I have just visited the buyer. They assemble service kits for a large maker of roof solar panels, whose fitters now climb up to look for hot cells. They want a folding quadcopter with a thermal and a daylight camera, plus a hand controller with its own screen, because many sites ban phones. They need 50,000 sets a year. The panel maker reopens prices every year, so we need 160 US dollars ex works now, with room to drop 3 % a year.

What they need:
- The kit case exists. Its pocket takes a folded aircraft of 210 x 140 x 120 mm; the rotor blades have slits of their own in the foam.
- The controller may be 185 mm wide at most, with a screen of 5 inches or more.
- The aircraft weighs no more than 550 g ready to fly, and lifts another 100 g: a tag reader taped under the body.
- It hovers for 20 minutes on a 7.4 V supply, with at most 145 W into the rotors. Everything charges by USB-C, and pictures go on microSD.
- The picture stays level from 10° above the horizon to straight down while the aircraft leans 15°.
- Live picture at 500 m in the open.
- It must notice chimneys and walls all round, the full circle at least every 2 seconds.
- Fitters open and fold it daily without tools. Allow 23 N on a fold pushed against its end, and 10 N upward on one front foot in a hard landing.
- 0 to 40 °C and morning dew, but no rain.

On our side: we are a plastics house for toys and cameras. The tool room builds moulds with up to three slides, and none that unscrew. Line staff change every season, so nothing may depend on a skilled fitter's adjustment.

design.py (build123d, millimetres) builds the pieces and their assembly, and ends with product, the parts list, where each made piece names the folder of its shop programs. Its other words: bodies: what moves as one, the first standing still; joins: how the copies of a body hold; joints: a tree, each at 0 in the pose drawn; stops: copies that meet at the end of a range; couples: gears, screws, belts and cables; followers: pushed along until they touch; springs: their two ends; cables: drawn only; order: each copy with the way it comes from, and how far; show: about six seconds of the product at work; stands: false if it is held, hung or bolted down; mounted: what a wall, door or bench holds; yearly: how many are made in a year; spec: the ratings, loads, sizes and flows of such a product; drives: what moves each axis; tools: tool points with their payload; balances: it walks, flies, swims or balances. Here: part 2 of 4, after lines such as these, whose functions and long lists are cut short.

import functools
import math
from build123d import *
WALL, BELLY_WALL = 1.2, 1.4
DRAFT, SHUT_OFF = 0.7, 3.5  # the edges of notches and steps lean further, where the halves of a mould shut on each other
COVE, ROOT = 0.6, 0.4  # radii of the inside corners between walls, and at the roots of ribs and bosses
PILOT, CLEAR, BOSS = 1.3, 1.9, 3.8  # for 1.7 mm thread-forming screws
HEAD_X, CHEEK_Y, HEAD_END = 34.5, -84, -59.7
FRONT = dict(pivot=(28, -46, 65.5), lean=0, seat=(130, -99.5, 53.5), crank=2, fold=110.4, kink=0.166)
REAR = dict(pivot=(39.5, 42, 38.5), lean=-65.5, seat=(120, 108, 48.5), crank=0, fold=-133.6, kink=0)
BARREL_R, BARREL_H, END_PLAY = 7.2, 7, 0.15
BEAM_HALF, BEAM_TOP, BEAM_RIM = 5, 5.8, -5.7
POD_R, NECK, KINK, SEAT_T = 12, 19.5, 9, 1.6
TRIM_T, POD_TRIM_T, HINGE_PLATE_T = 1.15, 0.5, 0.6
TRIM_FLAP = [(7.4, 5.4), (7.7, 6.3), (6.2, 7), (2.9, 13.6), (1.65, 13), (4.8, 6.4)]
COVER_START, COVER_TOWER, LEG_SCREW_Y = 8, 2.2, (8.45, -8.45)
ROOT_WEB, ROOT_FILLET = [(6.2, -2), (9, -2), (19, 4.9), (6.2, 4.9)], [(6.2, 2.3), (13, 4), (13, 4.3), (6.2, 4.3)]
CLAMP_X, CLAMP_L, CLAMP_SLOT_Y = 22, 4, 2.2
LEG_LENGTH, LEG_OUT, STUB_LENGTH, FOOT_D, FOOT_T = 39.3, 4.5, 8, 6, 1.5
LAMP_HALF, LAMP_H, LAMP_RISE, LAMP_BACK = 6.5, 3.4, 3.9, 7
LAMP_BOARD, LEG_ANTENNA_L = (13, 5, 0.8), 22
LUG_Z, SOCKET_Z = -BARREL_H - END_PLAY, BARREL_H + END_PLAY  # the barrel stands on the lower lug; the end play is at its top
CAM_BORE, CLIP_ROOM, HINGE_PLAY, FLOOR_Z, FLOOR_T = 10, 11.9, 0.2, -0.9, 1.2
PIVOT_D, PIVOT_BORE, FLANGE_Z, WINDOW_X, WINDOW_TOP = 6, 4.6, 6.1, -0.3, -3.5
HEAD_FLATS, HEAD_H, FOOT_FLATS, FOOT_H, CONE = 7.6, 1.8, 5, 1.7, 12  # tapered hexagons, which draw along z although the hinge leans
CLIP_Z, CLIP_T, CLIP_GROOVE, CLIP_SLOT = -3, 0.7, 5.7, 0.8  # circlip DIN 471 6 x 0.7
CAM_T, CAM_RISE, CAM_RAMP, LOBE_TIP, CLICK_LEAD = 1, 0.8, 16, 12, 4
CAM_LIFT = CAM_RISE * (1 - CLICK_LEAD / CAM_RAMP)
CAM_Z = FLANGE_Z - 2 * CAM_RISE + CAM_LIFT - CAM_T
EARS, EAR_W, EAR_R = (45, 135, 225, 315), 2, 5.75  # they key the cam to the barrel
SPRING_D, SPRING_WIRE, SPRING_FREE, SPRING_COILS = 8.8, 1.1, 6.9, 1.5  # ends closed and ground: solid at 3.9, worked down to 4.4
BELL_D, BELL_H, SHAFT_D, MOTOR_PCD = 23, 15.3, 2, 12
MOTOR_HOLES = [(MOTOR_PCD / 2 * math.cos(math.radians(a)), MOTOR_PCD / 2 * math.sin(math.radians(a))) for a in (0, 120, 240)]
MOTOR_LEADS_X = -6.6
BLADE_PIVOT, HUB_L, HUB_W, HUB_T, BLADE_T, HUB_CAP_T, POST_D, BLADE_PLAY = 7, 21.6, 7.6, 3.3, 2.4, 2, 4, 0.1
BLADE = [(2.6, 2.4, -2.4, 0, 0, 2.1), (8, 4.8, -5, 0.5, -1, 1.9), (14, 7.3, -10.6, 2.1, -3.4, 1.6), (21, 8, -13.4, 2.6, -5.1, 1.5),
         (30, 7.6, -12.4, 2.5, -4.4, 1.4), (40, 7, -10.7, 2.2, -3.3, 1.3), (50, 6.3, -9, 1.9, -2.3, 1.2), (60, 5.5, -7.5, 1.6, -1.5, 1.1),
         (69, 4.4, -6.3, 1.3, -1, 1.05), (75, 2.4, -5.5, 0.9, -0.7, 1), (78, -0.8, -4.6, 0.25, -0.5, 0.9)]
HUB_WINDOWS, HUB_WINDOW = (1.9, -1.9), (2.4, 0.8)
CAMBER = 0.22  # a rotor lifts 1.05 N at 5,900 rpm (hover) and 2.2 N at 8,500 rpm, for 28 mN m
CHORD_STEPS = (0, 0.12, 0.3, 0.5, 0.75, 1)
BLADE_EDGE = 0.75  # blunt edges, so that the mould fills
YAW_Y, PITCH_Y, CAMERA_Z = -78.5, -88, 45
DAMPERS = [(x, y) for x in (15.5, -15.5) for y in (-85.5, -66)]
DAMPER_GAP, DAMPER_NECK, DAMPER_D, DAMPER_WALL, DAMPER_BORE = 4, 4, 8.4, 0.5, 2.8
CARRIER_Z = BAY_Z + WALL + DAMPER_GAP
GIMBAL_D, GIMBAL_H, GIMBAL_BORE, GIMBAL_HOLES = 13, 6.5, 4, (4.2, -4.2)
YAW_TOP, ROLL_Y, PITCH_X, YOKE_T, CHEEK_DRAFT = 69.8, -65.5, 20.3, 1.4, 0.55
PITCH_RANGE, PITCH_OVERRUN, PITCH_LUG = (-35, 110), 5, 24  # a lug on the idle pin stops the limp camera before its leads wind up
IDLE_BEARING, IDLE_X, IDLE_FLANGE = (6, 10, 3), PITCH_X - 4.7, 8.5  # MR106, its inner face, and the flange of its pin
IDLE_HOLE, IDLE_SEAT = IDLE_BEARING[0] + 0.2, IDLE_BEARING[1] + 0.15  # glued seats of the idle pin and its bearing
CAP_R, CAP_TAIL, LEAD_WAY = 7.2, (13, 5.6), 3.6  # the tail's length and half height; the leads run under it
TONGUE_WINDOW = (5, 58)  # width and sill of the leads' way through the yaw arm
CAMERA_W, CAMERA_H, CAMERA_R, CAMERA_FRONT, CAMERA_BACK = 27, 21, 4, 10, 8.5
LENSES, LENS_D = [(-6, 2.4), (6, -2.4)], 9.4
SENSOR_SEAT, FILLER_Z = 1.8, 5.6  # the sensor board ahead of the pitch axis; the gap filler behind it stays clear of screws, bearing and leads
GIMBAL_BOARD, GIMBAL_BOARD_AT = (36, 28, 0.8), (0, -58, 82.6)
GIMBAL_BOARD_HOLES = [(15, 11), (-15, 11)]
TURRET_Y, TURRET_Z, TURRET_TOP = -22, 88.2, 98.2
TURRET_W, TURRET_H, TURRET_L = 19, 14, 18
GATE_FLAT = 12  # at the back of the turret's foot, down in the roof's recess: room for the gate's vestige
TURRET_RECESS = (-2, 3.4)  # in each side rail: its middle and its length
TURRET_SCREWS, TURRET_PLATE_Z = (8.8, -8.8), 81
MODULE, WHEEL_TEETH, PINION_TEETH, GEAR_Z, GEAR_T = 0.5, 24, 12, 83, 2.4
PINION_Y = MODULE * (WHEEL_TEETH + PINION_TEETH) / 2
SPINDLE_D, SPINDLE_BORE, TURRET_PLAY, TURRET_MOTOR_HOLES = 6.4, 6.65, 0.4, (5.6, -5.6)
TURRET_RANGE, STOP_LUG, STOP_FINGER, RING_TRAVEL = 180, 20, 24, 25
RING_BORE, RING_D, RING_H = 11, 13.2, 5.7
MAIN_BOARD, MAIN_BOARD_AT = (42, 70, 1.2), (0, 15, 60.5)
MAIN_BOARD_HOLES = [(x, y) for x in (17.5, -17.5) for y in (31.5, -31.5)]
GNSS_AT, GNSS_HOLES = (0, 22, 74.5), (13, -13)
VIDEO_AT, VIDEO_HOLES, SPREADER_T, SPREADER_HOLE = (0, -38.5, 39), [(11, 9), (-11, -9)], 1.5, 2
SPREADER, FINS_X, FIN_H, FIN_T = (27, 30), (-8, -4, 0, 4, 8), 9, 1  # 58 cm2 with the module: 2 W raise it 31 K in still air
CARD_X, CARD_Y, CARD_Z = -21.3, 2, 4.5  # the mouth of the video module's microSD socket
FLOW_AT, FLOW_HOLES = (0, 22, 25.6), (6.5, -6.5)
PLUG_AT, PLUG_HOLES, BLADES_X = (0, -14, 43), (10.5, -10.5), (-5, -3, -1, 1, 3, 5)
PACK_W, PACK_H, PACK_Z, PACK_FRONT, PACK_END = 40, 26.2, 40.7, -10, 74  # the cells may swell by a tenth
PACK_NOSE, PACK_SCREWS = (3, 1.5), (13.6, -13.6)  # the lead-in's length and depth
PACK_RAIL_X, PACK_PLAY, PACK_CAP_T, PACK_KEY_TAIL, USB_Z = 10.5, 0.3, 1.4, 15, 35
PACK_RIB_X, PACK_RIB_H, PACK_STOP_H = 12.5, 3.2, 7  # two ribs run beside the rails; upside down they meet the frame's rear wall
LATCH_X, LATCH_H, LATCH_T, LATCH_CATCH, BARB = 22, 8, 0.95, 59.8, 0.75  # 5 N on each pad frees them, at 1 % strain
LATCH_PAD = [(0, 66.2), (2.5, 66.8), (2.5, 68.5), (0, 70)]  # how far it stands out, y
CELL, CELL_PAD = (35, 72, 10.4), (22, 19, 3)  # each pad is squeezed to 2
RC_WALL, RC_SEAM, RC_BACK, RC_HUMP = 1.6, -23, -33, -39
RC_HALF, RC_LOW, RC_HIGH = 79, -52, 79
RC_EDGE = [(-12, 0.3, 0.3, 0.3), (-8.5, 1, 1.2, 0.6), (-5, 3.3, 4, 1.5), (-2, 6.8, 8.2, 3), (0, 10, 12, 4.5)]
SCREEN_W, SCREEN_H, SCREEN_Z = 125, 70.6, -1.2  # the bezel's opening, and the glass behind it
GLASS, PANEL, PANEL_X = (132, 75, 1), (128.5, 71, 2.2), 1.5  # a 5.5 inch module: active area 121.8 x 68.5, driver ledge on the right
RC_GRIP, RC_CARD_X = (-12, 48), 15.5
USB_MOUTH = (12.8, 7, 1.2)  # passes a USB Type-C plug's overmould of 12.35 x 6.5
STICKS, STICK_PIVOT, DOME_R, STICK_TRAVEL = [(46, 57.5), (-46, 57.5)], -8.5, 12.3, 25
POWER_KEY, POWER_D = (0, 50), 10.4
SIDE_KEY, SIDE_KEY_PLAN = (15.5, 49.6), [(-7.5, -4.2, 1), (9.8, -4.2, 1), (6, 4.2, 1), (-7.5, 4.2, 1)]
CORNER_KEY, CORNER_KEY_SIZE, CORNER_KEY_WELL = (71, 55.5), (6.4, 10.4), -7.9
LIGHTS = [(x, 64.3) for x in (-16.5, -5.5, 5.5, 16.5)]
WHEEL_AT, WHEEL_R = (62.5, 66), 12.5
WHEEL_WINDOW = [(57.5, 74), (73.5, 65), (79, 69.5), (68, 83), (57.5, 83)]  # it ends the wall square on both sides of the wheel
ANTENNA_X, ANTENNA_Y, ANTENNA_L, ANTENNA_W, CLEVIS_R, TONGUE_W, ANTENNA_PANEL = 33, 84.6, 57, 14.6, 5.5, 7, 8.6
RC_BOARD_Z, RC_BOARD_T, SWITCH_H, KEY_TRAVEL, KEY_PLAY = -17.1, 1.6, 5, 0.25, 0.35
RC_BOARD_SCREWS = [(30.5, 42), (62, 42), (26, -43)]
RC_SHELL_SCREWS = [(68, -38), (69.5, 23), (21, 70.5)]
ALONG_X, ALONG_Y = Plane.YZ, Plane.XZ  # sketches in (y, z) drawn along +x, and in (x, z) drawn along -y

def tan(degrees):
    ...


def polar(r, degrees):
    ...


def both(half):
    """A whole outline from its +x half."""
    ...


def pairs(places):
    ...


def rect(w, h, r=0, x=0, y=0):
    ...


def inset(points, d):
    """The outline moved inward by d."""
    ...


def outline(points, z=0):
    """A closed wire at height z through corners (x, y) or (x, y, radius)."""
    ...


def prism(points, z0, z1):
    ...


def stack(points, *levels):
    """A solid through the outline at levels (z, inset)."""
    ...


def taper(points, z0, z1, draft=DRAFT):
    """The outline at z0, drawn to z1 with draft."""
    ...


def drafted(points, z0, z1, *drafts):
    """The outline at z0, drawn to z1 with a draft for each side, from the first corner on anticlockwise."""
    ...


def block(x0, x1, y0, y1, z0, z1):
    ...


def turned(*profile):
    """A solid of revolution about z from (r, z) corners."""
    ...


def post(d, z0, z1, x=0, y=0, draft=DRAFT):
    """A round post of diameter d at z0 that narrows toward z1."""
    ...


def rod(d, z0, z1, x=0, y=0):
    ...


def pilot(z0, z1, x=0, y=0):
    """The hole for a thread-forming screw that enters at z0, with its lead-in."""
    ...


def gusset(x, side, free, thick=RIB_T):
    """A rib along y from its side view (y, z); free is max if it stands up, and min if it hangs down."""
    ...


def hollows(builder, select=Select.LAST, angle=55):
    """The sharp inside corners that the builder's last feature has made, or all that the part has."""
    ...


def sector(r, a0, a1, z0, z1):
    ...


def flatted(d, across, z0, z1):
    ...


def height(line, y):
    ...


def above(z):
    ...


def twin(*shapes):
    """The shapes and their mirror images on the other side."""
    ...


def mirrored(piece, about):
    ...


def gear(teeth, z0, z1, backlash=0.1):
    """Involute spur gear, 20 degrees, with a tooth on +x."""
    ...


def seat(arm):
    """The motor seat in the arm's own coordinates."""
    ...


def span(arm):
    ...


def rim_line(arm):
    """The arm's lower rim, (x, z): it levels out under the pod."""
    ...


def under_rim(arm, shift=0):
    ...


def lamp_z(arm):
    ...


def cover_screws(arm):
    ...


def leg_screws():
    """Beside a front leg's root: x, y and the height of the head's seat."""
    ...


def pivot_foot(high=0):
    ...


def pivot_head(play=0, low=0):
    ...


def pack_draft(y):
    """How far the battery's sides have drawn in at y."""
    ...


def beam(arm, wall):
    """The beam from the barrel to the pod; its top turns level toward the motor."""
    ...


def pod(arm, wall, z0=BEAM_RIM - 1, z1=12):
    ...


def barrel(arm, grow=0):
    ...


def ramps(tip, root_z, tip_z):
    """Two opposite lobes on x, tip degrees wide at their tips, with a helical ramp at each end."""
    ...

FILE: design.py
def ears(play, z0, z1):
    return [Rot(0, 0, a) * prism(rect(3, EAR_W + 2 * play, 0.3, EAR_R + 1.5 * play - 1.5), z0, z1) for a in EARS]


def lamp_window(arm):
    return ALONG_X * prism(rect(2 * LAMP_HALF, LAMP_H, 1, 0, lamp_z(arm)), span(arm) + LAMP_BACK, span(arm) + 60)


def arm_piece(arm):
    hinge, level = Pos(0, arm["crank"]), seat(arm)
    floor = FLOOR_Z - FLOOR_T
    with BuildPart() as part:
        add([beam(arm, 0), pod(arm, 0) - level * above(0)])
        add([beam(arm, WALL), pod(arm, WALL, BEAM_RIM - 2) - level * above(-SEAT_T), under_rim(arm)], mode=Mode.SUBTRACT)
        add([barrel(arm), (post(2 * BARREL_R + 0.4, BARREL_H, -BARREL_H, 0, arm["crank"]) & beam(arm, WALL / 2)) - under_rim(arm)])
        # above the floor the spring's seat, the cam's bore and its slots; below it room for the circlip and the way for the leads
        add([hinge * cut for cut in (
            turned((0, FLOOR_Z), (CAM_BORE / 2 - 0.08, FLOOR_Z), (CAM_BORE / 2, BARREL_H - 0.3), (CAM_BORE / 2 + 0.3, BARREL_H), (0, BARREL_H)),
            post(CLIP_ROOM, LUG_Z, floor), rod(PIVOT_D + HINGE_PLAY, floor, FLOOR_Z), *ears(HINGE_PLAY / 2, CAM_Z - CAM_LIFT - 0.3, BARREL_H))], mode=Mode.SUBTRACT)
        add(taper(rect(7, 5.6, 0, 6, arm["crank"] / 2), -8, floor), mode=Mode.SUBTRACT)
        if arm is FRONT:
            add([Rot(0, 0, -90) * gusset(0, ROOT_WEB, min), taper(ROOT_FILLET, BEAM_TOP - WALL + 0.2, floor)])
        # cover bosses
        inside = beam(arm, WALL / 2) + (pod(arm, WALL / 2) - level * above(-SEAT_T / 2))
        add([post(BOSS - 0.3, BEAM_RIM + COVER_TOWER, 8, x, 0, -DRAFT) & inside for x in cover_screws(arm)])
        add([pilot(BEAM_RIM + COVER_TOWER, BEAM_RIM + COVER_TOWER + 5.4, x) for x in cover_screws(arm)], mode=Mode.SUBTRACT)
        for x, y, z in leg_screws() if arm is FRONT else ():
            add(((post(BOSS - 0.3, z, 8, x, y, -DRAFT) + taper(rect(BOSS - 0.4, 4, 0, x, y + math.copysign(2, y)), z, 8, -DRAFT)) & inside) - under_rim(arm))
            add(pilot(z + 0.6, z + 5.7, x, y), mode=Mode.SUBTRACT)
        # motor: 3 x M2 on a 12 mm circle, the shaft's end, the leads
        holes = [(*p, 2.6) for p in MOTOR_HOLES] + [(0, 0, 4.4), (MOTOR_LEADS_X, 0, 3.8)]
        add([Pos((level * Pos(x, y, -SEAT_T / 2)).position) * rod(d, -2, 2) for x, y, d in holes] + [lamp_window(arm)], mode=Mode.SUBTRACT)
    return part.part


@functools.cache
def make_front_arm_left():
    return arm_piece(FRONT)


def make_front_arm_right():
    return mirrored(make_front_arm_left(), Plane.XZ)


@functools.cache
def make_rear_arm_left():
    return arm_piece(REAR)


def make_rear_arm_right():
    return mirrored(make_rear_arm_left(), Plane.XZ)


def foot_place(arm):
    x, length = (LEG_OUT, LEG_LENGTH) if arm is FRONT else (0, STUB_LENGTH)
    return Pos(span(arm) + x, 0, height(rim_line(arm), span(arm)) - WALL - length)


def leg(arm, wall):
    """The front leg, or the stub under a rear pod."""
    tip, rim = foot_place(arm).position, height(rim_line(arm), span(arm))
    if arm is FRONT:
        rows = [(rect(17.6, 14, 5, span(arm) + 1.2), rim + 3), (rect(15.4, 12.6, 4.6, span(arm) + 1.8), rim - 4), (rect(9.4, 8.6, 3.4, tip.X), tip.Z + wall)]
    else:
        rows = [(rect(10.6, 9, 3.6, tip.X), rim + 1), (rect(7.6, 7, 3, tip.X), tip.Z + wall)]
    return Solid.make_loft([outline(inset(points, wall), z) for points, z in rows], ruled=True)


def cover_piece(arm):
    end = span(arm)
    plan = block(COVER_START, end - NECK + 0.5, -BEAM_HALF, BEAM_HALF, -9, 3) + rod(2 * POD_R + 0.1, -9, 3, end) + prism([(end - NECK, -BEAM_HALF), (end - 7, -9), (end - 7, 9), (end - NECK, BEAM_HALF)], -9, 3)
    ring = (rod(2 * (POD_R - WALL) - 0.25, -9, 3, end) - rod(2 * (POD_R - WALL) - 2.05, -9, 3, end)) & block(end - 7, end + (-2.4 if arm is FRONT else 6), -20, 20, -9, 3)
    with BuildPart() as cover:
        add((plan - under_rim(arm, -WALL) + leg(arm, 0)) & under_rim(arm))
        add((ring & under_rim(arm, 1.2)) - under_rim(arm, -0.5))
        add([post(5.8, BEAM_RIM - 0.5, BEAM_RIM + COVER_TOWER, x) for x in cover_screws(arm)])
        add([leg(arm, WALL)] + [cut for x in cover_screws(arm) for cut in (rod(3.6, -9, BEAM_RIM + COVER_TOWER - WALL, x), rod(CLEAR, -9, 0, x))], mode=Mode.SUBTRACT)
        for x, y, z in leg_screws() if arm is FRONT else ():
            add([rod(3.4, -9, z, x, y), rod(CLEAR, -9, 0, x, y)], mode=Mode.SUBTRACT)
    return cover.part


def make_front_arm_cover():
    return cover_piece(FRONT)


def make_rear_arm_cover():
    return cover_piece(REAR)


def sleeve(x0, x1, grow):
    """The beam's root, grown by so much."""
    side = BEAM_HALF + grow
    return ALONG_X * prism(both([(side + 0.03, BEAM_RIM - WALL - 2 * (grow < TRIM_T)), (side - 0.15, BEAM_TOP - 1.2 + 0.45 * grow), (side - 1.35 - 0.5 * grow, BEAM_TOP + grow)]), x0, x1)


def front_trim_plan():
    return drafted([(5.2, -7), (15.8, -7), (15.3, 7), (5.2, 7)], -7, 7.2, DRAFT, SHUT_OFF, DRAFT, DRAFT)


@functools.cache
def make_front_trim_left():
    """The copper sleeve on a front arm's root, with the flap that shuts the folding slot."""
    with BuildPart() as trim:
        add(sleeve(0, 18, TRIM_T + 0.04) & front_trim_plan())
        add(taper(TRIM_FLAP, BEAM_RIM - WALL, BARREL_H, 0.55))
        add([sleeve(0, 19, 0.04), barrel(FRONT, 0.06), post(2 * BARREL_R - 0.2, 0, 9, 0, FRONT["crank"]), above(BARREL_H)], mode=Mode.SUBTRACT)
    return trim.part


def make_front_trim_right():
    return mirrored(make_front_trim_left(), Plane.XZ)


def hinge_plate_plan():
    """Frames the front arm's root; (y, z) on the body's side."""
    front, sill = HEAD_END - 2, 71.9
    return [(front, 58.8, 0.4), (HEAD_END + 0.2, 58.3, 0.4), (HEAD_END + 0.2, sill, 0.5), (-37.5, sill, 0.4), (-37.5, 74.8, 0.4), (front, 75.4, 0.4)]


def make_hinge_plate():
    with BuildPart() as plate:
        add(prism(hinge_plate_plan(), 0, HINGE_PLATE_T))
    return plate.part


def rear_trim_side():
    return ALONG_Y * prism([(0, -8), (23.5, -8), (18, 8), (0, 8)], -9, 9)


def rear_trim_wrap():
    return taper(rect(16, 20, 0, 6.5), BEAM_RIM - WALL, 8, SHUT_OFF)


def make_rear_trim():
    """The copper sleeve on a rear arm's root; it reaches halfway round the barrel."""
    with BuildPart() as trim:
        add(sleeve(0, 26, TRIM_T + 0.04) & rear_trim_side())
        add(barrel(REAR, TRIM_T + 0.06) & rear_trim_wrap())
        add([sleeve(0, 27, 0.04), barrel(REAR, 0.06), post(2 * BARREL_R - 0.2, 0, 9), above(BARREL_H)], mode=Mode.SUBTRACT)
    return trim.part


POD_TRIM_HOLES = [(*p, 2.4) for p in MOTOR_HOLES] + [(0, 0, 4.4), (MOTOR_LEADS_X, 0, 5.4)]  # the leads touch only the arm's smaller hole


def pod_trim_plan():
    """Round under the bell, with a tail along the pod's neck."""
    r = POD_R - 0.1
    half = [(-NECK + 0.3, 3.4, 1), (*polar(r / math.cos(math.radians(5)), 141), 1), *((*polar(r / math.cos(math.radians(34)), a), r - 0.05) for a in (102, 34))]
    return [*half, *((x, -y, radius) for x, y, radius in reversed(half))]


def make_pod_trim():
    with BuildPart() as trim:
        add(prism(pod_trim_plan(), 0, POD_TRIM_T))
        add([rod(d, -1, 1, x, y) for x, y, d in POD_TRIM_HOLES], mode=Mode.SUBTRACT)
    return trim.part


def make_hinge_pivot():
    """Hollow steel axle, keyed in both lugs. The leads enter by its window and leave by its flared head; the foot is tapped M2."""
    r, bore, top = PIVOT_D / 2, PIVOT_BORE / 2, SOCKET_Z + HEAD_H
    with BuildPart() as pivot:
        add(turned((0, LUG_Z), (r - 0.3, LUG_Z), (r, LUG_Z + 0.5), (r, CLIP_Z), (CLIP_GROOVE / 2, CLIP_Z), (CLIP_GROOVE / 2, CLIP_Z + CLIP_SLOT), (r, CLIP_Z + CLIP_SLOT), (r, FLANGE_Z),
                   ((CAM_BORE - HINGE_PLAY) / 2, FLANGE_Z), ((CAM_BORE - HINGE_PLAY) / 2, SOCKET_Z), (0, SOCKET_Z)))
        add([pivot_head(), pivot_foot(), *(lobe - rod(PIVOT_D - 1, 0, 9) for lobe in ramps(LOBE_TIP, FLANGE_Z, FLANGE_Z - CAM_RISE))])
        add(turned((0, LUG_Z), (1.3, LUG_Z), (bore - 0.05, LUG_Z + 1), (bore + 0.05, top - 1.4, 3), (bore + 0.6, top), (0, top)), mode=Mode.SUBTRACT)
        add([block(WINDOW_X, r + 1, -r - 1, r + 1, LUG_Z, WINDOW_TOP), rod(2, LUG_Z - FOOT_H, LUG_Z)], mode=Mode.SUBTRACT)
    return pivot.part


def cam_piece(arm):
    """It turns with the arm and slides in the barrel; between the two clicks the pivot's lobes ride on its lands."""
    top = CAM_Z + CAM_T
    with BuildPart() as cam:
        add([rod(CAM_BORE - HINGE_PLAY, CAM_Z, top), *ears(0, CAM_Z, top)])
        add(ramps(abs(arm["fold"]) - LOBE_TIP - 2 * (CAM_RAMP - CLICK_LEAD), top, top + CAM_RISE))
        add(rod(PIVOT_D + HINGE_PLAY, 0, 9), mode=Mode.SUBTRACT)
    return cam.part


def make_hinge_cam():
    return cam_piece(FRONT)


def make_rear_hinge_cam():
    return cam_piece(REAR)


def make_hinge_spring():
    with BuildPart() as spring:
        with BuildSketch():
            Circle(SPRING_D / 2)
            Circle(SPRING_D / 2 - SPRING_WIRE, mode=Mode.SUBTRACT)
        extrude(amount=CAM_Z - FLOOR_Z)
    return spring.part


def make_lamp_lens():
    """Built about the pod's axis; it looks along +x."""
    with BuildPart() as lens:
        add(ALONG_X * prism(rect(2 * LAMP_HALF - 0.2, LAMP_H - 0.2, 0.9), LAMP_BACK + 1, 14) & rod(2 * POD_R + 0.2, -3, 3))
        add(ALONG_X * prism(rect(LAMP_BOARD[0], LAMP_BOARD[1] + 0.2, 0.5), LAMP_BACK, 14) & rod(2 * (POD_R - WALL) - 0.2, -3, 3))
        add(ALONG_X * prism(rect(11.4, 2.6, 0.6), LAMP_BACK - 1, LAMP_BACK + 1), mode=Mode.SUBTRACT)
    return lens.part


def board(size, holes=()):
    with BuildPart() as pcb:
        with BuildSketch():
            RectangleRounded(*size[:2], min(2, size[1] / 10))
            if holes:
                with Locations(*holes):
                    Circle(CLEAR / 2, mode=Mode.SUBTRACT)
        extrude(amount=size[2])
    return pcb.part


def make_lead_clamp():
    # Squeezed into the beam; its two slots grip the leads, so that folding does not pull at motor and lamp
    half = BEAM_HALF - WALL + 0.2
    with BuildPart() as clamp:
        add(prism(both([(half, BEAM_RIM), (half, 1), (half - 0.7, 2)]), 0, CLAMP_L))
        slots = [rect(1.05, 6, 0.45, CLAMP_SLOT_Y, 1.1), rect(1.05, 6, 0.45, -CLAMP_SLOT_Y, 2.4), rect(0.7, 6, 0.3, -CLAMP_SLOT_Y, 0.3)]
        add([prism(slot, -1, CLAMP_L + 1) for slot in slots], mode=Mode.SUBTRACT)
    return clamp.part


def make_leg_antenna():
    # The video link's dipole; one stands in each front leg
    with BuildPart() as antenna:
        add([rod(4.4, 0, 12), rod(2, 12, LEG_ANTENNA_L)])
    return antenna.part


def make_lamp_board():
    return board(LAMP_BOARD)


# ---------------------------------------------------------------- rotors

def make_motor_base():
    with BuildPart() as base:
        add(turned((2.5, 0), (9.5, 0), (9.5, 2.6), (3.5, 2.6), (3.5, 11.5), (2.5, 11.5), (2.5, 9), (2, 9), (2, 4.1), (2.5, 4.1)))
        add([rod(2, 0, 3, *p) for p in MOTOR_HOLES] + [rod(3.8, 0, 3, MOTOR_LEADS_X)], mode=Mode.SUBTRACT)
    return base.part


def make_motor_stator():
    # Twelve wound teeth on an 18 x 6 stack
    with BuildPart() as stator:
        add(rod(9.4, 4.6, 10.6))
        add([Rot(0, 0, 30 * k) * s for k in range(12) for s in (block(4.5, 8.3, -1.1, 1.1, 3.6, 11.6), block(8.2, 8.8, -1.8, 1.8, 4.6, 10.6))])
        add(rod(7, 0, 13), mode=Mode.SUBTRACT)
    return stator.part


def make_motor_bearing():
    with BuildPart() as bearing:
        add(turned((SHAFT_D / 2, 0), (2.5, 0), (2.5, 2.5), (SHAFT_D / 2, 2.5)))
    return bearing.part


def make_motor_bell():
    """Bell with its fourteen magnets, shaft and circlip."""
    r, top = BELL_D / 2, BELL_H + HUB_T + BLADE_T + 2 * BLADE_PLAY + HUB_CAP_T
    with BuildPart() as bell:
        add(turned((0, 0.4), (1, 0.4), (1, 1.2), (1.6, 1.2), (1.6, 1.55), (1, 1.55), (1, 11.55), (1.6, 11.55), (1.6, 12.7), (r - 1, 12.7), (r - 1, 0.5), (r, 0.5), (r, 12.4), (r - 0.7, 12.8),
                   (r - 0.7, 13.4), (r - 0.3, 13.6), (r - 0.3, 14.4), (r - 1.4, BELL_H), (1, BELL_H), (1, top - 0.3), (0.7, top), (0, top)))
        add([Rot(0, 0, 360 * k / 14) * block(9.3, r - 0.8, -1.7, 1.7, 4.4, 10.8) for k in range(14)])
        add([rod(2, 12, 16, s * BLADE_PIVOT) for s in (1, -1)] + [sector(9.4, a - 22, a + 22, 12, 16) - rod(10, 11, 17) for a in (62, 118, 242, 298)], mode=Mode.SUBTRACT)
    return bell.part


def make_propeller_hub():
    top = HUB_T + BLADE_T + 2 * BLADE_PLAY
    with BuildPart() as hub:
        with BuildSketch():
            SlotOverall(HUB_L, HUB_W)
        extrude(amount=HUB_T, taper=2)
        add([post(13, 0, 1.3, draft=5), taper(rect(5.2, HUB_W - 0.4, 0.8), HUB_T, top)] + [rod(POST_D, HUB_T, top, s * BLADE_PIVOT) for s in (1, -1)])
        add([taper(rect(*HUB_WINDOW, 0.2, x, s * (HUB_W / 2 - 0.3)), 1.3, top + 1, -DRAFT) for x in HUB_WINDOWS for s in (1, -1)], mode=Mode.SUBTRACT)
        add([rod(SHAFT_D + 0.05, -1, 9)] + [rod(2.15, -1, 9, s * BLADE_PIVOT) for s in (1, -1)], mode=Mode.SUBTRACT)
    return hub.part


def make_hub_cap():
    with BuildPart() as cap:
        with BuildSketch():
            SlotOverall(HUB_L, HUB_W)
        extrude(amount=HUB_CAP_T)
        chamfer(cap.edges().group_by(Axis.Z)[-1], 0.4)
        with Locations((BLADE_PIVOT, 0, HUB_CAP_T), (-BLADE_PIVOT, 0, HUB_CAP_T)):
            CounterSinkHole(1.075, 2.25, counter_sink_angle=90)
        with Locations((0, 0, HUB_CAP_T)):
            CounterSinkHole(SHAFT_D / 2 + 0.025, 1.5, counter_sink_angle=90)
    return cap.part


def camber(row, t):
    """A point of the blade's mean line, from the leading edge (t = 0) to the trailing edge."""
    x, y0, y1, z0, z1, _ = row
    return Vector(x, y0 + (y1 - y0) * t, z0 + (z1 - z0) * t + CAMBER * max(y0 - y1 - 5, 0) * t * (1 - t))


@functools.cache
def make_blade_ccw():
    wires = []
    for row in BLADE:
        thick = [BLADE_EDGE + (row[5] - BLADE_EDGE) * f for f in (0, 0.7, 1, 0.92, 0.6, 0)]
        top, low = ([camber(row, t) + Vector(0, 0, s * h / 2) for t, h in zip(CHORD_STEPS, thick)] for s in (1, -1))
        wires.append(Wire([Edge.make_spline(top, parameters=list(CHORD_STEPS)), Edge.make_line(top[-1], low[-1]), Edge.make_spline(low, parameters=list(CHORD_STEPS)), Edge.make_line(low[0], top[0])]))
    with BuildPart() as blade:
        add(Solid.make_loft(wires))
        Cylinder(HUB_W / 2, BLADE_T)
        Hole(POST_D / 2 + 0.1)
    return blade.part


def make_blade_cw():
    return mirrored(make_blade_ccw(), Plane.XZ)


# ---------------------------------------------------------------- gimbal

def make_gimbal_stator():
    """Foot and windings of a hollow gimbal motor; two M1.4 holes."""
    r = GIMBAL_D / 2
    with BuildPart() as stator:
        add(turned((GIMBAL_BORE / 2 + 0.5, 0), (r, 0), (r, 1.9), (r - 1.3, 1.9), (r - 1.3, 4.4), (GIMBAL_BORE / 2 + 0.5, 4.4)))
        add([rod(1.4, 0, 2.4, x) for x in GIMBAL_HOLES], mode=Mode.SUBTRACT)
    return stator.part


def make_gimbal_rotor():
    r, bore = GIMBAL_D / 2, GIMBAL_BORE / 2
    with BuildPart() as rotor:
        add(turned((bore, 0.2), (bore + 0.47, 0.2), (bore + 0.47, 4.45), (r - 1.1, 4.45), (r - 1.1, 2.1), (r, 2.1), (r, GIMBAL_H), (bore, GIMBAL_H)))
        add([rod(1.4, 4, GIMBAL_H, 0, y) for y in GIMBAL_HOLES], mode=Mode.SUBTRACT)
    return rotor.part


def motor_holes(z0, z1, turn=0):
    """Two screw holes and the cable hole of a gimbal motor's seat."""
    return [rod(1.5, z0, z1, *polar(r, turn)) for r in GIMBAL_HOLES] + [rod(GIMBAL_BORE, z0, z1)]


def make_gimbal_carrier():
    """Built about the yaw axis."""
    bx, by, bz = GIMBAL_BOARD_AT
    posts = [(bx + x, by + y - YAW_Y) for x, y in GIMBAL_BOARD_HOLES]
    plan = both([(19.5, DAMPERS[0][1] - YAW_Y - 4, 3.9), (19.5, posts[0][1] + 3, 3)])
    top = CARRIER_Z + WALL
    with BuildPart() as carrier:
        add([prism(plan, CARRIER_Z, top), post(20.2, top, YAW_TOP, draft=2)])
        add(post(17.8, top + 0.1, YAW_TOP + WALL, draft=2), mode=Mode.SUBTRACT)
        fillet(hollows(carrier, Select.ALL), COVE)
        add([post(BOSS, top, z, *p) for p in posts for z in (bz, CARRIER_Z - 1.6)])
        fillet(hollows(carrier), ROOT)
        add([prism(rect(20, 13, 3, 0, 24), 70, 90), *motor_holes(60, 80, 90), rod(2.4, 60, 80, GIMBAL_HOLES[1])], mode=Mode.SUBTRACT)
        add([rod(DAMPER_NECK, 70, 90, x, y - YAW_Y) for x, y in DAMPERS] + [pilot(bz, bz - 5, *p) for p in posts], mode=Mode.SUBTRACT)
    return carrier.part


def make_damper():
    """Thin-walled silicone ball, 40 Shore A, with a button at each end. Each gives 0.3 N/mm: the 30 g gimbal swings at 32 Hz, a third of the rotors' rate in hover."""
    neck, bore, r = DAMPER_NECK / 2, DAMPER_BORE / 2, DAMPER_GAP / 2
    button = [(bore, DAMPER_WALL), (bore, -WALL - 1), (neck + 0.2, -WALL - 1), (neck + 0.7, -WALL - 0.4), (neck + 0.7, -WALL), (neck, -WALL), (neck, 0)]
    with BuildPart() as damper:
        with BuildSketch(ALONG_Y):
            with BuildLine():
                outer, inner = (CenterArc((DAMPER_D / 2 - r, r), radius, -90, 180) for radius in (r, r - DAMPER_WALL))
                Polyline(inner @ 0, *button, outer @ 0)
                Polyline(inner @ 1, *((x, DAMPER_GAP - z) for x, z in button), outer @ 1)
            make_face()
        revolve(axis=Axis.Z)
    return damper.part


def tongue_holes(back):
    """The roll motor's seat, and the window by which the leads come forward again."""
    width, sill = TONGUE_WINDOW
    window = prism(both([(width / 2, sill, 1), (width / 2, YAW_TOP - GIMBAL_H - WALL)]), -back, -9)
    return [ALONG_Y * window, *(Pos(0, 0, CAMERA_Z) * (ALONG_Y * h) for h in motor_holes(-back, 0))]


def make_yaw_arm():
    """Built about the yaw axis: a cup on the yaw rotor, and a tongue that carries the roll motor."""
    floor, face = YAW_TOP - GIMBAL_H, ROLL_Y - YAW_Y
    tongue = ALONG_Y * prism(both([(6.6, CAMERA_Z - 7, 6.4), (7.2, floor)]), -face - 3, -face)
    with BuildPart() as arm:
        add([turned((0, floor - WALL), (8.6, floor - WALL), (9.6, floor), (9.5, floor + 2.6), (9, floor + 2.9), (8.9, floor + 5.4), (0, floor + 5.4)), prism(rect(14.4, 9.7, 0, 0, face - 3.15), floor - WALL, floor)])
        add(tongue & ALONG_X * prism([(face, floor), (face + 1.7, floor), (face + 1.4, CAMERA_Z - 8), (face, CAMERA_Z - 8)], -9, 9))
        add([post(15.4, floor + 5.5, floor), *motor_holes(55, 70), *tongue_holes(face + 3)], mode=Mode.SUBTRACT)
    return arm.part


def pitch_lug(play, z0, z1):
    """About the idle pin's axis."""
    return sector(5.95 + play, 180 - PITCH_LUG / 2 - 11 * play, 180 + PITCH_LUG / 2 + 11 * play, z0, z1) - rod(9.5 - 2 * play, z0, z1)


def pitch_track():
    """The notch in the camera's idle boss in which the lug runs."""
    room = PITCH_LUG / 2 + PITCH_OVERRUN
    return Rot(0, -90, 0) * sector(GIMBAL_D / 2 + 0.1, 180 + PITCH_RANGE[0] - room, 180 + PITCH_RANGE[1] + room, PITCH_X - 1.8, 50)

def yoke_notch(reach=PITCH_X + YOKE_T + 0.3):
    """By it the camera's leads come in from the idle cheek's outside."""
    web = ROLL_Y - GIMBAL_H - PITCH_Y
    return block(-reach, -PITCH_X + 2.5, web - 5.5, web + 1, -LEAD_WAY / 2, LEAD_WAY / 2)


def make_roll_yoke():
    """Built about the camera's centre: a web on the roll rotor and two cheeks."""
    web, inner = ROLL_Y - GIMBAL_H - PITCH_Y, PITCH_X
    cheek = ALONG_X * prism([(-7.2, -7.3, 7), (web, -7.6), (web, 7.6), (-7.2, 7.3, 7)], 0, 30)
    plan = both([(inner + YOKE_T - 8 * tan(CHEEK_DRAFT), -8), (inner + YOKE_T + web * tan(CHEEK_DRAFT), web, 3)])
    with BuildPart() as yoke:
        add([(c & prism(plan, -9, 9)) for c in twin(cheek)])
        add(prism(both([(inner + 0.19, -9), (inner - 0.1, web - WALL, 1.6)]), -9, 9), mode=Mode.SUBTRACT)
        add(block(inner, inner + 0.5, -5.4, 6.5, -3.2, 3.2))
        add([ALONG_X * h for h in (*motor_holes(15, 30), rod(IDLE_HOLE, -30, -15))] + [ALONG_Y * h for h in motor_holes(-web - 1, -web + 3, 90)], mode=Mode.SUBTRACT)
        add([yoke_notch(), Rot(0, -90, 0) * pitch_lug(0.1, 15, 30)], mode=Mode.SUBTRACT)
    return yoke.part


def pitch_cap_plan():
    length, half = CAP_TAIL
    return both([(CAP_R, -CAP_R, CAP_R - 0.05), (CAP_R, 3, 4), (half, 6.5, 2), (half, length, 0.8)])


def make_pitch_cap():
    """The cover on each cheek of the yoke; its tail points to +y and hides the leads."""
    plan = pitch_cap_plan()
    with BuildPart() as cap:
        add(stack(plan, (0, 0), (1.9, 0.03), (2.4, 0.5)))
        add([prism(inset(plan, 1.05), -1, 1.4), block(-LEAD_WAY / 2, LEAD_WAY / 2, 5, CAP_TAIL[0] + 1, -1, 1.4)], mode=Mode.SUBTRACT)
    return cap.part


def make_idle_pin():
    """Hollow pin for the camera's idle bearing; the leads leave by a notch in its flange."""
    r, bore, tip = IDLE_BEARING[0] / 2 - 0.04, GIMBAL_BORE / 2, IDLE_X - PITCH_X - YOKE_T
    with BuildPart() as pin:
        add(turned((bore + 0.05, 0.9), (IDLE_FLANGE / 2, 0.9), (IDLE_FLANGE / 2, 0), (r, 0), (r, tip + 0.3), (r - 0.2, tip), (bore - 0.03, tip)))
        add([pitch_lug(0, -YOKE_T - 1.5, 0), sector(5.95, 180 - PITCH_LUG / 2, 180 + PITCH_LUG / 2, 0, 0.9) - rod(2 * r + 1, -1, 1)])
        add(block(-LEAD_WAY / 2, LEAD_WAY / 2, 0, 6, 0, 1), mode=Mode.SUBTRACT)
    return pin.part


def camera_plan(shrink=0):
    return inset(rect(CAMERA_W, CAMERA_H, CAMERA_R), shrink)


def camera_room():
    return ALONG_Y * stack(camera_plan(), (1.1 - CAMERA_BACK, 2.5), (2.5 - CAMERA_BACK, 1.3), (CAMERA_FRONT + 0.1, 1.12))


def idle_holes(reach=30):
    """The idle bearing's seat; two notches in its shoulder pass the driver of the pitch motor's screws."""
    return [rod(IDLE_SEAT, -reach, -IDLE_X), rod(IDLE_SEAT - 1.4, -reach, -10), *motor_holes(-reach, -10, 90)]


def make_camera_housing():
    """Built about the pitch axis; open at the front."""
    half, side = CAMERA_W / 2, PITCH_X - GIMBAL_H
    with BuildPart() as housing:
        add(ALONG_Y * stack(camera_plan(), (-CAMERA_BACK, 2), (2 - CAMERA_BACK, 0.1), (0, 0), (CAMERA_FRONT, 0.12)))
        add(ALONG_X * post(GIMBAL_D, 1 - half, 0.5 - PITCH_X))
        fillet(hollows(housing), ROOT)
        add(ALONG_X * rod(GIMBAL_D, half - 1, side))
        add(camera_room(), mode=Mode.SUBTRACT)
        fillet(hollows(housing, angle=30), COVE)
        add([ALONG_Y * taper(rect(1, 3.2, 0, x, z), 0.8 - CAMERA_BACK, SENSOR_SEAT) & camera_room() for x in (7.5, 2.5, -2.5, -7.5) for z in (8.1, -8.1)])
        fillet(hollows(housing), ROOT)
        add([ALONG_X * h for h in (*motor_holes(10, 20, 90), *idle_holes())] + [pitch_track()], mode=Mode.SUBTRACT)
    return housing.part


def make_gap_filler():
    # Dispensed over each row of ribs, where it cures; it leads the sensor board's heat into the housing's walls
    with BuildPart() as filler:
        add(camera_room() & block(-CAMERA_W / 2, CAMERA_W / 2, -SENSOR_SEAT, CAMERA_BACK, FILLER_Z, CAMERA_H / 2))
        add(make_camera_housing(), mode=Mode.SUBTRACT)
    return filler.part


def make_camera_face():
    """Looks along +z."""
    with BuildPart() as face:
        add([stack(camera_plan(0.12), (0, 0), (1, 0), (1.5, 0.5)), prism(camera_plan(1.2), -1, 0)])
        add([prism(camera_plan(1.5), 1.1, 2), prism(camera_plan(2.2), -2, -0.5), Rot(0, 0, 38) * block(-9, 9, -0.25, 0.25, 0.85, 2)], mode=Mode.SUBTRACT)
        add([rod(d, z, 2, *p) for p in LENSES for d, z in ((LENS_D + 0.2, 0.5), (LENS_D - 1.6, -2))], mode=Mode.SUBTRACT)
    return face.part


def make_camera_window():
    with BuildPart() as window:
        Cylinder(LENS_D / 2, 0.55, align=(Align.CENTER, Align.CENTER, Align.MIN))
    return window.part


def make_camera_board():
    # Bought with both sensors; it carries the gimbal's inertial sensor
    with BuildPart() as pcb:
        add([prism(camera_plan(1.9), 0, 0.8), block(-2, 2, -2, 2, -1, 0)])
    return pcb.part


def make_camera_module():
    with BuildPart() as module:
        add([prism(rect(8.5, 8.5), 0, 4), rod(7, 4, 6.6)])
    return module.part


def make_thermal_core():
    with BuildPart() as core:
        add([prism(rect(10.5, 11.5, 2), 0, 5.6), rod(6.4, 5.6, 6.9)])
    return core.part


def make_gimbal_board():
    return board(GIMBAL_BOARD, GIMBAL_BOARD_HOLES)


# ---------------------------------------------------------------- turret, built about its axis

def turret_block(wall):
    """The tapered block that leans on the cone."""
    z = TURRET_Z - wall
    rows = [(rect(10, 15, 1.2, 11.6, -1.5), z), (rect(8, 12, 1.2, 10.3, -1.5), TURRET_Z + 6.6 - wall)]
    return Solid.make_loft([outline(inset(points, 1.05 * wall), z) for points, z in rows], ruled=True)


def make_turret_base():
    z, top = TURRET_Z, TURRET_TOP
    with BuildPart() as base:
        add([turned((0, z), (12.5, z), (9.6, z + 6.8), (6.6, z + 7.3), (6.5, top), (0, top)), turret_block(0), stack(rect(7, 10.4, 1, 10, -1.5), (z + 6, 0), (top, 0.9))])
        add([ALONG_Y * prism([(15.6 - 0.35 * h, z + h - 0.3), (16.7 - 0.35 * h, z + h - 0.3), (16.7 - 0.35 * h, z + h + 0.75), (15.6 - 0.35 * h, z + h + 0.75)], -1.2, 4.6) for h in (1.2, 2.4, 3.6, 4.8)])
        hollow = turned((0, z - 1), (11.6, z - 1), (8.7, z + 5.7), (5.2, z + 6.2), (5.15, top - 2.4), (0, top - 2.4))
        add([hollow & block(-20, 20, -20, GATE_FLAT - 1.1, 80, 99), turret_block(WALL), rod(SPINDLE_BORE, z, top + 1), block(-9, 9, GATE_FLAT, 20, 80, 99)], mode=Mode.SUBTRACT)
        add([post(3.4, z, z + 6.2, x, 0, -DRAFT) & (turned((0, z), (12.3, z), (9.4, z + 6.6), (0, z + 6.6)) + turret_block(0.3)) for x in TURRET_SCREWS])
        add([pilot(z, z + 5.3, x) for x in TURRET_SCREWS], mode=Mode.SUBTRACT)
    return base.part


def make_turret_spindle():
    """Hollow spindle with its gear; the head is bonded on two flats."""
    shoulder, collar = TURRET_TOP + TURRET_PLAY, TURRET_TOP - 2.4 - TURRET_PLAY
    with BuildPart() as spindle:
        add([Rot(0, 0, 90) * gear(WHEEL_TEETH, GEAR_Z, GEAR_Z + GEAR_T), post(SPINDLE_D + 1.5, GEAR_Z + GEAR_T, collar), rod(SPINDLE_D, collar, shoulder)])
        add([rod(8, TURRET_PLATE_Z + WALL, GEAR_Z), rod(SPINDLE_D, TURRET_PLATE_Z, GEAR_Z), flatted(5.45, 4.65, shoulder, shoulder + 2.4)])
        add(sector(RING_BORE / 2 - 0.25, 90 - STOP_LUG / 2, 90 + STOP_LUG / 2, GEAR_Z + GEAR_T, TURRET_Z + 2) - rod(SPINDLE_D, 80, 99))
        add(post(3.2, TURRET_PLATE_Z - 0.1, shoulder + 3), mode=Mode.SUBTRACT)
    return spindle.part


def make_turret_stop_ring():
    """Lies on the roof round the spindle, with its lug and its finger toward the nose."""
    neck = SPINDLE_D / 2 + 0.85
    with BuildPart() as ring:
        add(turned((RING_BORE / 2, 0), (RING_D / 2, 0), (RING_D / 2 - 0.06, RING_H), (neck, RING_H), (neck, RING_H - WALL), (RING_BORE / 2 - 0.05, RING_H - WALL)))
        add(sector(RING_BORE / 2 + 0.3, 270 - STOP_LUG / 2, 270 + STOP_LUG / 2, 0, RING_H - WALL) - rod(2 * neck + 0.1, 0, RING_H))
        add(sector(RING_D / 2, 270 - STOP_FINGER / 2, 270 + STOP_FINGER / 2, -WALL, 0) - rod(RING_BORE + 0.1, -2, 0))
    return ring.part


def make_turret_pinion():
    with BuildPart() as pinion:
        add(Rot(0, 0, -90 + 180 / PINION_TEETH) * gear(PINION_TEETH, 0, GEAR_T))
        add(post(4, GEAR_T, TURRET_Z - WALL - TURRET_PLAY - GEAR_Z))  # the top shell keeps it on its shaft by this hub
        add(rod(1.98, -1, 5) & block(-2, 2, -2, 0.6, -1, 5), mode=Mode.SUBTRACT)  # a light push fit: the flat drives
    return pinion.part


def make_turret_plate():
    with BuildPart() as plate:
        add(prism(both([(11.4, -5.4, 3), (11.4, 3, 2), (7.8, PINION_Y + 4.4, 3)]), 0, WALL))
        add([rod(SPINDLE_BORE, -1, 2), rod(3.2, -1, 2, 0, PINION_Y)] + [rod(CLEAR, -1, 2, x) for x in TURRET_SCREWS] + [rod(1.5, -1, 2, x, PINION_Y) for x in TURRET_MOTOR_HOLES], mode=Mode.SUBTRACT)
    return plate.part


def make_turret_motor():
    # 8 mm stepper with planetary gearhead and index sensor; its face lies on z = 0
    with BuildPart() as motor:
        add([prism(rect(14, 8, 2), -1.8, 0), rod(8, -13, -1.8), rod(3.1, 0, 0.8)])
        add([rod(1.4, -2, 0, x) for x in TURRET_MOTOR_HOLES] + [rod(2.04, -3, 1)], mode=Mode.SUBTRACT)
    return motor.part


def make_turret_shaft():
    with BuildPart() as shaft:
        add(rod(2, -3, GEAR_Z + GEAR_T - TURRET_PLATE_Z))
        add(block(-2, 2, 0.6, 2, GEAR_Z - TURRET_PLATE_Z, 9), mode=Mode.SUBTRACT)
    return shaft.part


def head_plan(shrink=0):
    return inset(rect(TURRET_W, TURRET_H, 3, 0, TURRET_H / 2), shrink)


def head_room():
    half = TURRET_L / 2
    return ALONG_Y * stack(head_plan(), (0.6 - half, 2.2), (1.8 - half, 1.4), (half + 0.1, 1.18)) - ALONG_Y * taper(rect(9, 4.6), -half, half - 4)


def head_recess(reach=13):
    y, length = TURRET_RECESS
    return ALONG_X * prism(rect(length, 6, 0.4, y, 4.4), TURRET_W / 2 - 0.1, reach)


def make_turret_head():
    """Stands on z = 0; open at the front."""
    half = TURRET_L / 2
    with BuildPart() as head:
        add(ALONG_Y * stack(head_plan(), (-half - 0.6, 1.6), (1.2 - half, 0.2), (half - 3, 0), (half, 0.04)))
        add(twin(ALONG_Y * stack(rect(2.6, 5.6, 0.6, TURRET_W / 2 + 0.3, 4.4), (-half + 0.6, 0.2), (half - 3, 0))))
        add([head_room(), *twin(head_recess())], mode=Mode.SUBTRACT)
        add(flatted(5.6, 4.8, -1, 3), mode=Mode.SUBTRACT)
    return head.part


def make_turret_window():
    """Passes infrared; looks along +z, with a lens in front of the rangefinder."""
    with BuildPart() as window:
        add(prism(head_plan(1.28), -1.4, -0.2))
        add(turned((0, -0.3), (4.2, -0.3), (4.2, 0), (3.7, 0), (3.5, -0.15), (2, 0.15), (0, 0.3)).moved(Pos(-3.4, TURRET_H / 2)))
    return window.part


def make_rangefinder():
    with BuildPart() as unit:
        add([prism(rect(14, 8, 1), 0, 1), rod(6, 1, 5.5, -3.4), block(1.5, 6, -2.2, 2.2, 1, 5.5)])
    return unit.part


# ---------------------------------------------------------------- boards, modules and battery

def make_main_board():
    return board(MAIN_BOARD, MAIN_BOARD_HOLES)


def make_satellite_module():
    with BuildPart() as module:
        add([board((31, 22, 0.8), [(x, 0) for x in GNSS_HOLES]), prism(rect(18, 18, 2), 0.8, 4.8), block(-7, 7, -7, 7, -2.2, 0)])
    return module.part


def make_video_module():
    """Video processor, recorder and Wi-Fi radio; the shield faces down, between two spacers. A wing carries the microSD socket."""
    with BuildPart() as module:
        add([Pos(0, 0, 2.6) * board((27, 27, 1), VIDEO_HOLES), block(-8, 8, -10, 10, 0.4, 2.6), block(-7, 7, 9, 12.5, 3.6, 5.4), block(1, 10, 0, 4, 3.6, 6)])
        add([rod(3.4, 0, 2.6, *p) - rod(CLEAR, 0, 3, *p) for p in VIDEO_HOLES] + [block(CARD_X, CARD_X + 14, CARD_Y - 6.8, CARD_Y + 6.8, 2.6, CARD_Z + 0.9)])
        add(block(CARD_X, CARD_X + 13, CARD_Y - 5.6, CARD_Y + 5.6, CARD_Z - 0.5, CARD_Z + 0.5), mode=Mode.SUBTRACT)
    return module.part


def make_thermal_pad():
    with BuildPart() as pad:
        Box(15, 19, 0.5, align=(Align.CENTER, Align.CENTER, Align.MIN))
    return pad.part


def spreader_section():
    """Base and fins, (x, z)."""
    half = SPREADER[0] / 2
    fin = lambda x: [(x - FIN_T / 2 - 0.15, 0), (x - FIN_T / 2, -FIN_H), (x + FIN_T / 2, -FIN_H), (x + FIN_T / 2 + 0.15, 0)]
    return [(-half, 0), *(p for x in FINS_X for p in fin(x)), (half, 0), (half, SPREADER_T), (-half, SPREADER_T)]


def make_heat_spreader():
    """Extruded; the fins hang in the air that passes from the grille to the floor's vents."""
    with BuildPart() as spreader:
        add(ALONG_Y * prism(spreader_section(), -SPREADER[1] / 2, SPREADER[1] / 2))
        add([rod(SPREADER_HOLE, -1, 3, *p) for p in VIDEO_HOLES], mode=Mode.SUBTRACT)
    return spreader.part


def make_flow_camera():
    with BuildPart() as camera:
        add([board((17, 11, 0.8), [(x, 0) for x in FLOW_HOLES]), block(-3.5, 3.5, -3.5, 3.5, -3, 0), rod(6, -5.4, -3)])
    return camera.part


def make_battery_plug():
    """Six blades at 2 mm pitch, pointing to +y."""
    with BuildPart() as plug:
        add([block(-7.5, 7.5, -3, 3.6, -3, 3), prism(rect(26, 5, 2), -0.6, 1)] + [block(x - 0.3, x + 0.3, 3.6, 9.5, -1.6, 1.6) for x in BLADES_X])
        add([rod(CLEAR, -1, 2, x) for x in PLUG_HOLES], mode=Mode.SUBTRACT)
    return plug.part


def pack_plan(shrink=0):
    return inset(rect(PACK_W, PACK_H, 3, 0, PACK_Z), shrink)


def make_battery_case():
    """A sleeve with a chamfered nose, shut there but for the blade socket and the USB-C charging socket."""
    (length, depth), run = PACK_NOSE, pack_draft(PACK_FRONT)
    plan, low = pack_plan(), PACK_Z - PACK_H / 2
    rows = [(rect(2.4 - 2 * pack_draft(y), PACK_RIB_H + 0.5, 0, PACK_RIB_X, low + pack_draft(y) - PACK_RIB_H / 2 + 0.25), y) for y in (PACK_END, PACK_FRONT + length + 1)]
    room = [(pack_plan(1), PACK_END + 0.1), (pack_plan(1 + run), PACK_FRONT + length + 0.3), ([(x, z, 1) for x, z, _ in pack_plan(0.75 + run + depth)], PACK_FRONT + 1)]
    with BuildPart() as case:
        add(ALONG_Y * stack(plan, (-PACK_END, 0), (-PACK_FRONT - length, pack_draft(PACK_FRONT + length)), (-PACK_FRONT, run + depth)))
        add(twin(ALONG_Y * Solid.make_loft([outline(points, -y) for points, y in rows], ruled=True)))
        fillet(hollows(case), ROOT)
        add(ALONG_Y * Solid.make_loft([outline(points, -y) for points, y in room], ruled=True), mode=Mode.SUBTRACT)
        fillet(hollows(case), ROOT)
        add([ALONG_Y * prism(hole, -PACK_FRONT - 2, -PACK_FRONT + 1) for hole in (rect(15.4, 6.4, 0.5, 0, PLUG_AT[2]), rect(9.4, 3.7, 1.5, 0, USB_Z))], mode=Mode.SUBTRACT)
        add([ALONG_Y * rod(1.6, -PACK_FRONT - 2, -PACK_FRONT + 1, x, PACK_Z) for x in PACK_SCREWS], mode=Mode.SUBTRACT)
    return case.part


def latch_x(y):
    """A latch's outer face; it leans out toward the barb."""
    return LATCH_X - (y - LATCH_CATCH) * tan(0.6)


def make_battery_cap():
    """End cap with two latches: pinched by their pads, the barbs leave the belly's flanges. The case stops them soon after."""
    end, tip, root = PACK_END + PACK_CAP_T, LATCH_CATCH - 3, latch_x(PACK_END)
    barb = [(LATCH_X, LATCH_CATCH), (LATCH_X + BARB, LATCH_CATCH), (LATCH_X + BARB, LATCH_CATCH - 0.6), (LATCH_X - 0.2, tip), (latch_x(tip) - LATCH_T, tip)]
    latch = [(root - LATCH_T - 0.7, PACK_END + 0.1), (root, PACK_END + 0.1), *((latch_x(y) + out, y) for out, y in reversed(LATCH_PAD)), *barb, (root - LATCH_T, PACK_END - 0.7)]
    with BuildPart() as cap:
        add(ALONG_Y * stack(rect(2 * root, PACK_H, 3, 0, PACK_Z), (-PACK_END, 0), (-end + 0.5, 0), (-end, 0.5)))
        add(ALONG_Y * (prism(pack_plan(1.08), -PACK_END, 1.6 - PACK_END) - prism(pack_plan(2), -PACK_END, 2 - PACK_END)))
        add(twin(prism(latch, PACK_Z - LATCH_H / 2, PACK_Z + LATCH_H / 2) & ALONG_Y * taper(rect(60, LATCH_H, 0, 0, PACK_Z), -PACK_END - 0.1, -55)))
        add(ALONG_Y * prism(rect(1, 5, 0, PACK_KEY_TAIL, PACK_Z), -end - 1, -PACK_END), mode=Mode.SUBTRACT)
    return cap.part


def make_battery_key():
    """Membrane key with four charge lights; it switches the pack's output. Its tail goes through the cap."""
    with BuildPart() as key:
        add(prism(rect(2 * PACK_KEY_TAIL + 3, 12, 2), 0, 0.8))
        add([rod(8.1, 0.2, 1)] + [rod(1.2, 0.7, 1, x) for x in (-12, -8, 8, 12)], mode=Mode.SUBTRACT)
    return key.part


def make_battery_key_dome():
    with BuildPart() as dome:
        add(turned((0, 0.2 + KEY_TRAVEL), (4, 0.2 + KEY_TRAVEL), (4, 0.8), (3, 1.2), (0, 1.2)))
    return dome.part


def make_battery_cell():
    with BuildPart() as cell:
        add(ALONG_Y * prism(rect(CELL[0], CELL[2], 1.5), -CELL[1], 0))
    return cell.part


def make_cell_pad():
    """Self-adhesive foam on each end of the cells."""
    with BuildPart() as pad:
        add(prism(rect(*CELL_PAD[:2], 2), 0, CELL_PAD[2]))
    return pad.part


def make_protection_board():
    """Fuse, protection, output switch, balancing charger and both sockets; it is screwed to the pack's front wall."""
    z = PACK_Z - PLUG_AT[2]
    with BuildPart() as unit:
        add([block(-16, 16, 7, 8, z - 9.5, z + 9.5), ALONG_Y * prism(rect(15, 6, 0.5), -7, 0), *twin(block(11, 16, 1, 7, z - 8, z + 8))])
        add(ALONG_Y * prism(rect(8.94, 3.26, 1.3, 0, USB_Z - PLUG_AT[2]), -7, 0))
        add([block(x - 0.3, x + 0.3, -1, 6, -1.7, 1.7) for x in BLADES_X] + [ALONG_Y * prism(rect(8.34, 2.56, 1.1, 0, USB_Z - PLUG_AT[2]), -6.2, 1)], mode=Mode.SUBTRACT)
        add([ALONG_Y * rod(1.4, -4, 0, x, z) for x in PACK_SCREWS], mode=Mode.SUBTRACT)
    return unit.part


# ---------------------------------------------------------------- controller

def rc_plan(side=0, low=0, high=0):
    return both([(RC_HALF + 3 - side, RC_LOW + low, max(16 - side, 3)), (RC_HALF - 0.5 - side, RC_HIGH - 15.5 - 0.15 * side, max(11 - side, 3)), (RC_HALF - 13 - 0.62 * side, RC_HIGH - high, max(11 - side, 3))])


@functools.cache
def rc_front_body(wall):
    sink = (0.2, 0.35, 0.65, 0.85, 1)
    thin = (1, 0.97, 0.8, 0.6, 0.5)
    rows = [(z - wall * s, *(d + wall * t for d in rest)) for (z, *rest), s, t in zip(RC_EDGE, sink, thin)]
    wires = [outline(rc_plan(*rest), z) for z, *rest in rows]
    skirt = Solid.make_loft([outline(rc_plan(wall, wall, wall), RC_SEAM - wall), wires[0]], ruled=True)
    dip = Solid.make_loft([outline(both([(x + wall, y - wall), (x + 12 + wall, y + 6 - wall)]), z - wall * 0.6) for x, y, z in ((20, RC_HIGH, -5.5), (23, RC_HIGH - 8.2, 1))], ruled=True)
    return (skirt + Solid.make_loft(wires)) - dip


def key_plans():
    """The outline of each side key and corner key."""
    x, y = SIDE_KEY
    side = [(x + p[0], y + p[1], p[2]) for p in SIDE_KEY_PLAN]
    corner = rect(*CORNER_KEY_SIZE, 1, *CORNER_KEY)
    return [side, [(-p[0], *p[1:]) for p in side], corner, [(-p[0], *p[1:]) for p in corner]]


def knuckle_notches():
    return [block(s * ANTENNA_X - TONGUE_W / 2 - 0.05, s * ANTENNA_X + TONGUE_W / 2 + 0.05, RC_HIGH - 4, RC_HIGH + 1, RC_SEAM - 2.55, RC_SEAM + 2.55) for s in (1, -1)]


def wheel_notch():
    top = RC_BOARD_Z - 1.6
    return post(2 * WHEEL_R + 0.8, RC_SEAM - 1, top, *WHEEL_AT) + taper(WHEEL_WINDOW, top, RC_SEAM - 1, -SHUT_OFF)


def usb_recess(reach=1):
    """With the mouths of the USB-C socket and the microSD socket."""
    pcb = RC_BOARD_Z + RC_BOARD_T
    mouths = [ALONG_Y * prism(plan, -RC_LOW - 3, -RC_LOW) for plan in (rect(*USB_MOUTH, 0, pcb + 1.6), rect(12.4, 2, 0.8, RC_CARD_X, pcb + 1))]
    return (ALONG_Y * stack(rect(54, 7, 2.5, 0, pcb + 1.6), (-RC_LOW - 0.9, 0.5), (-RC_LOW + 0.2, 0), (-RC_LOW + reach, 0))).fuse(*mouths)


@functools.cache
def make_controller_front():
    clip, pcb = rc_front_body(RC_WALL / 2), RC_BOARD_Z + RC_BOARD_T
    side_keys, corner_keys = key_plans()[:2], key_plans()[2:]
    with BuildPart() as shell:
        add(rc_front_body(0))
        add(rc_front_body(RC_WALL), mode=Mode.SUBTRACT)
        # screen: the glass goes in from behind, inside a fence, and is taped to the back of the bezel
        add(prism(rect(GLASS[0] + 2.6, GLASS[1] + 2.6, 4.3), SCREEN_Z - 2.4, -1))
        add(stack(rect(GLASS[0] + 0.4, GLASS[1] + 0.4, 3.2), (SCREEN_Z - 2.5, -0.3), (SCREEN_Z - 1.8, 0), (SCREEN_Z, 0)), mode=Mode.SUBTRACT)
        add(stack(rect(SCREEN_W + 0.5, SCREEN_H + 0.5, 4.1), (SCREEN_Z - 0.1, 0), (SCREEN_Z + 0.6, 0), (0.1, -0.8)), mode=Mode.SUBTRACT)
        # stick wells
        add([Pos(*p) * turned((10, -0.5), (14.4, -0.5), (14.3, 0), (13.5, 1.5), (10, 1.5)) for p in STICKS])
        add([Pos(*p) * turned((0, -2), (10.6, -2), (10.6, -0.9), (12.2, 1.6), (0, 1.6)) for p in STICKS], mode=Mode.SUBTRACT)
        # keys and lights
        add([taper(inset(k, -1.4), -1, CORNER_KEY_WELL) & clip for k in corner_keys])
        add([prism(inset(k, -0.15), -3, 1) for k in side_keys] + [taper(inset(k, -0.15), -8, 1, -DRAFT) for k in corner_keys] + [rod(POWER_D + 0.3, -3, 1, *POWER_KEY)] + [rod(1.6, -3, 1, *p) for p in LIGHTS], mode=Mode.SUBTRACT)
        bosses = [(x, y, pcb) for x, y in pairs(RC_BOARD_SCREWS + RC_SHELL_SCREWS)]
        add([post(BOSS, z, 0, x, y, -DRAFT) & clip for x, y, z in bosses])
        add([pilot(z, z + 8, x, y) for x, y, z in bosses], mode=Mode.SUBTRACT)
        add([*knuckle_notches(), usb_recess(), wheel_notch()], mode=Mode.SUBTRACT)
    return shell.part


@functools.cache
def rc_back_body(wall):
    rows = [(RC_SEAM + wall, wall), (RC_SEAM - 4 + 0.2 * wall, 0.3 + wall), (RC_BACK + 2 + 0.7 * wall, 2.5 + 0.7 * wall), (RC_BACK + wall, 7 + 0.4 * wall)]
    tub = Solid.make_loft([outline(rc_plan(d, d, d), z) for z, d in rows], ruled=True)
    hump = both([(RC_HALF - 3.4, 42, 5), (RC_HALF - 3.4, RC_HIGH - 16.5, 8), (RC_HALF - 14.8, RC_HIGH - 2.9, 8)])
    return tub + stack(hump, (RC_BACK + 3.5, wall), (RC_HUMP + 2 + 0.6 * wall, 0.8 + wall), (RC_HUMP + wall, 3 + 0.5 * wall))


def rc_grip():
    """The raised grip on each side."""
    y0, y1 = RC_GRIP
    skin = Solid.make_loft([outline(rc_plan(d, d, d), z) for z, d in ((RC_SEAM, -0.35), (RC_SEAM - 4, -0.05), (RC_SEAM - 7, 1.9))], ruled=True)
    return skin & ALONG_X * prism([(y0, RC_SEAM), (y1, RC_SEAM), (y1 - 3, RC_SEAM - 7), (y0 + 3, RC_SEAM - 7)], 60, 90)
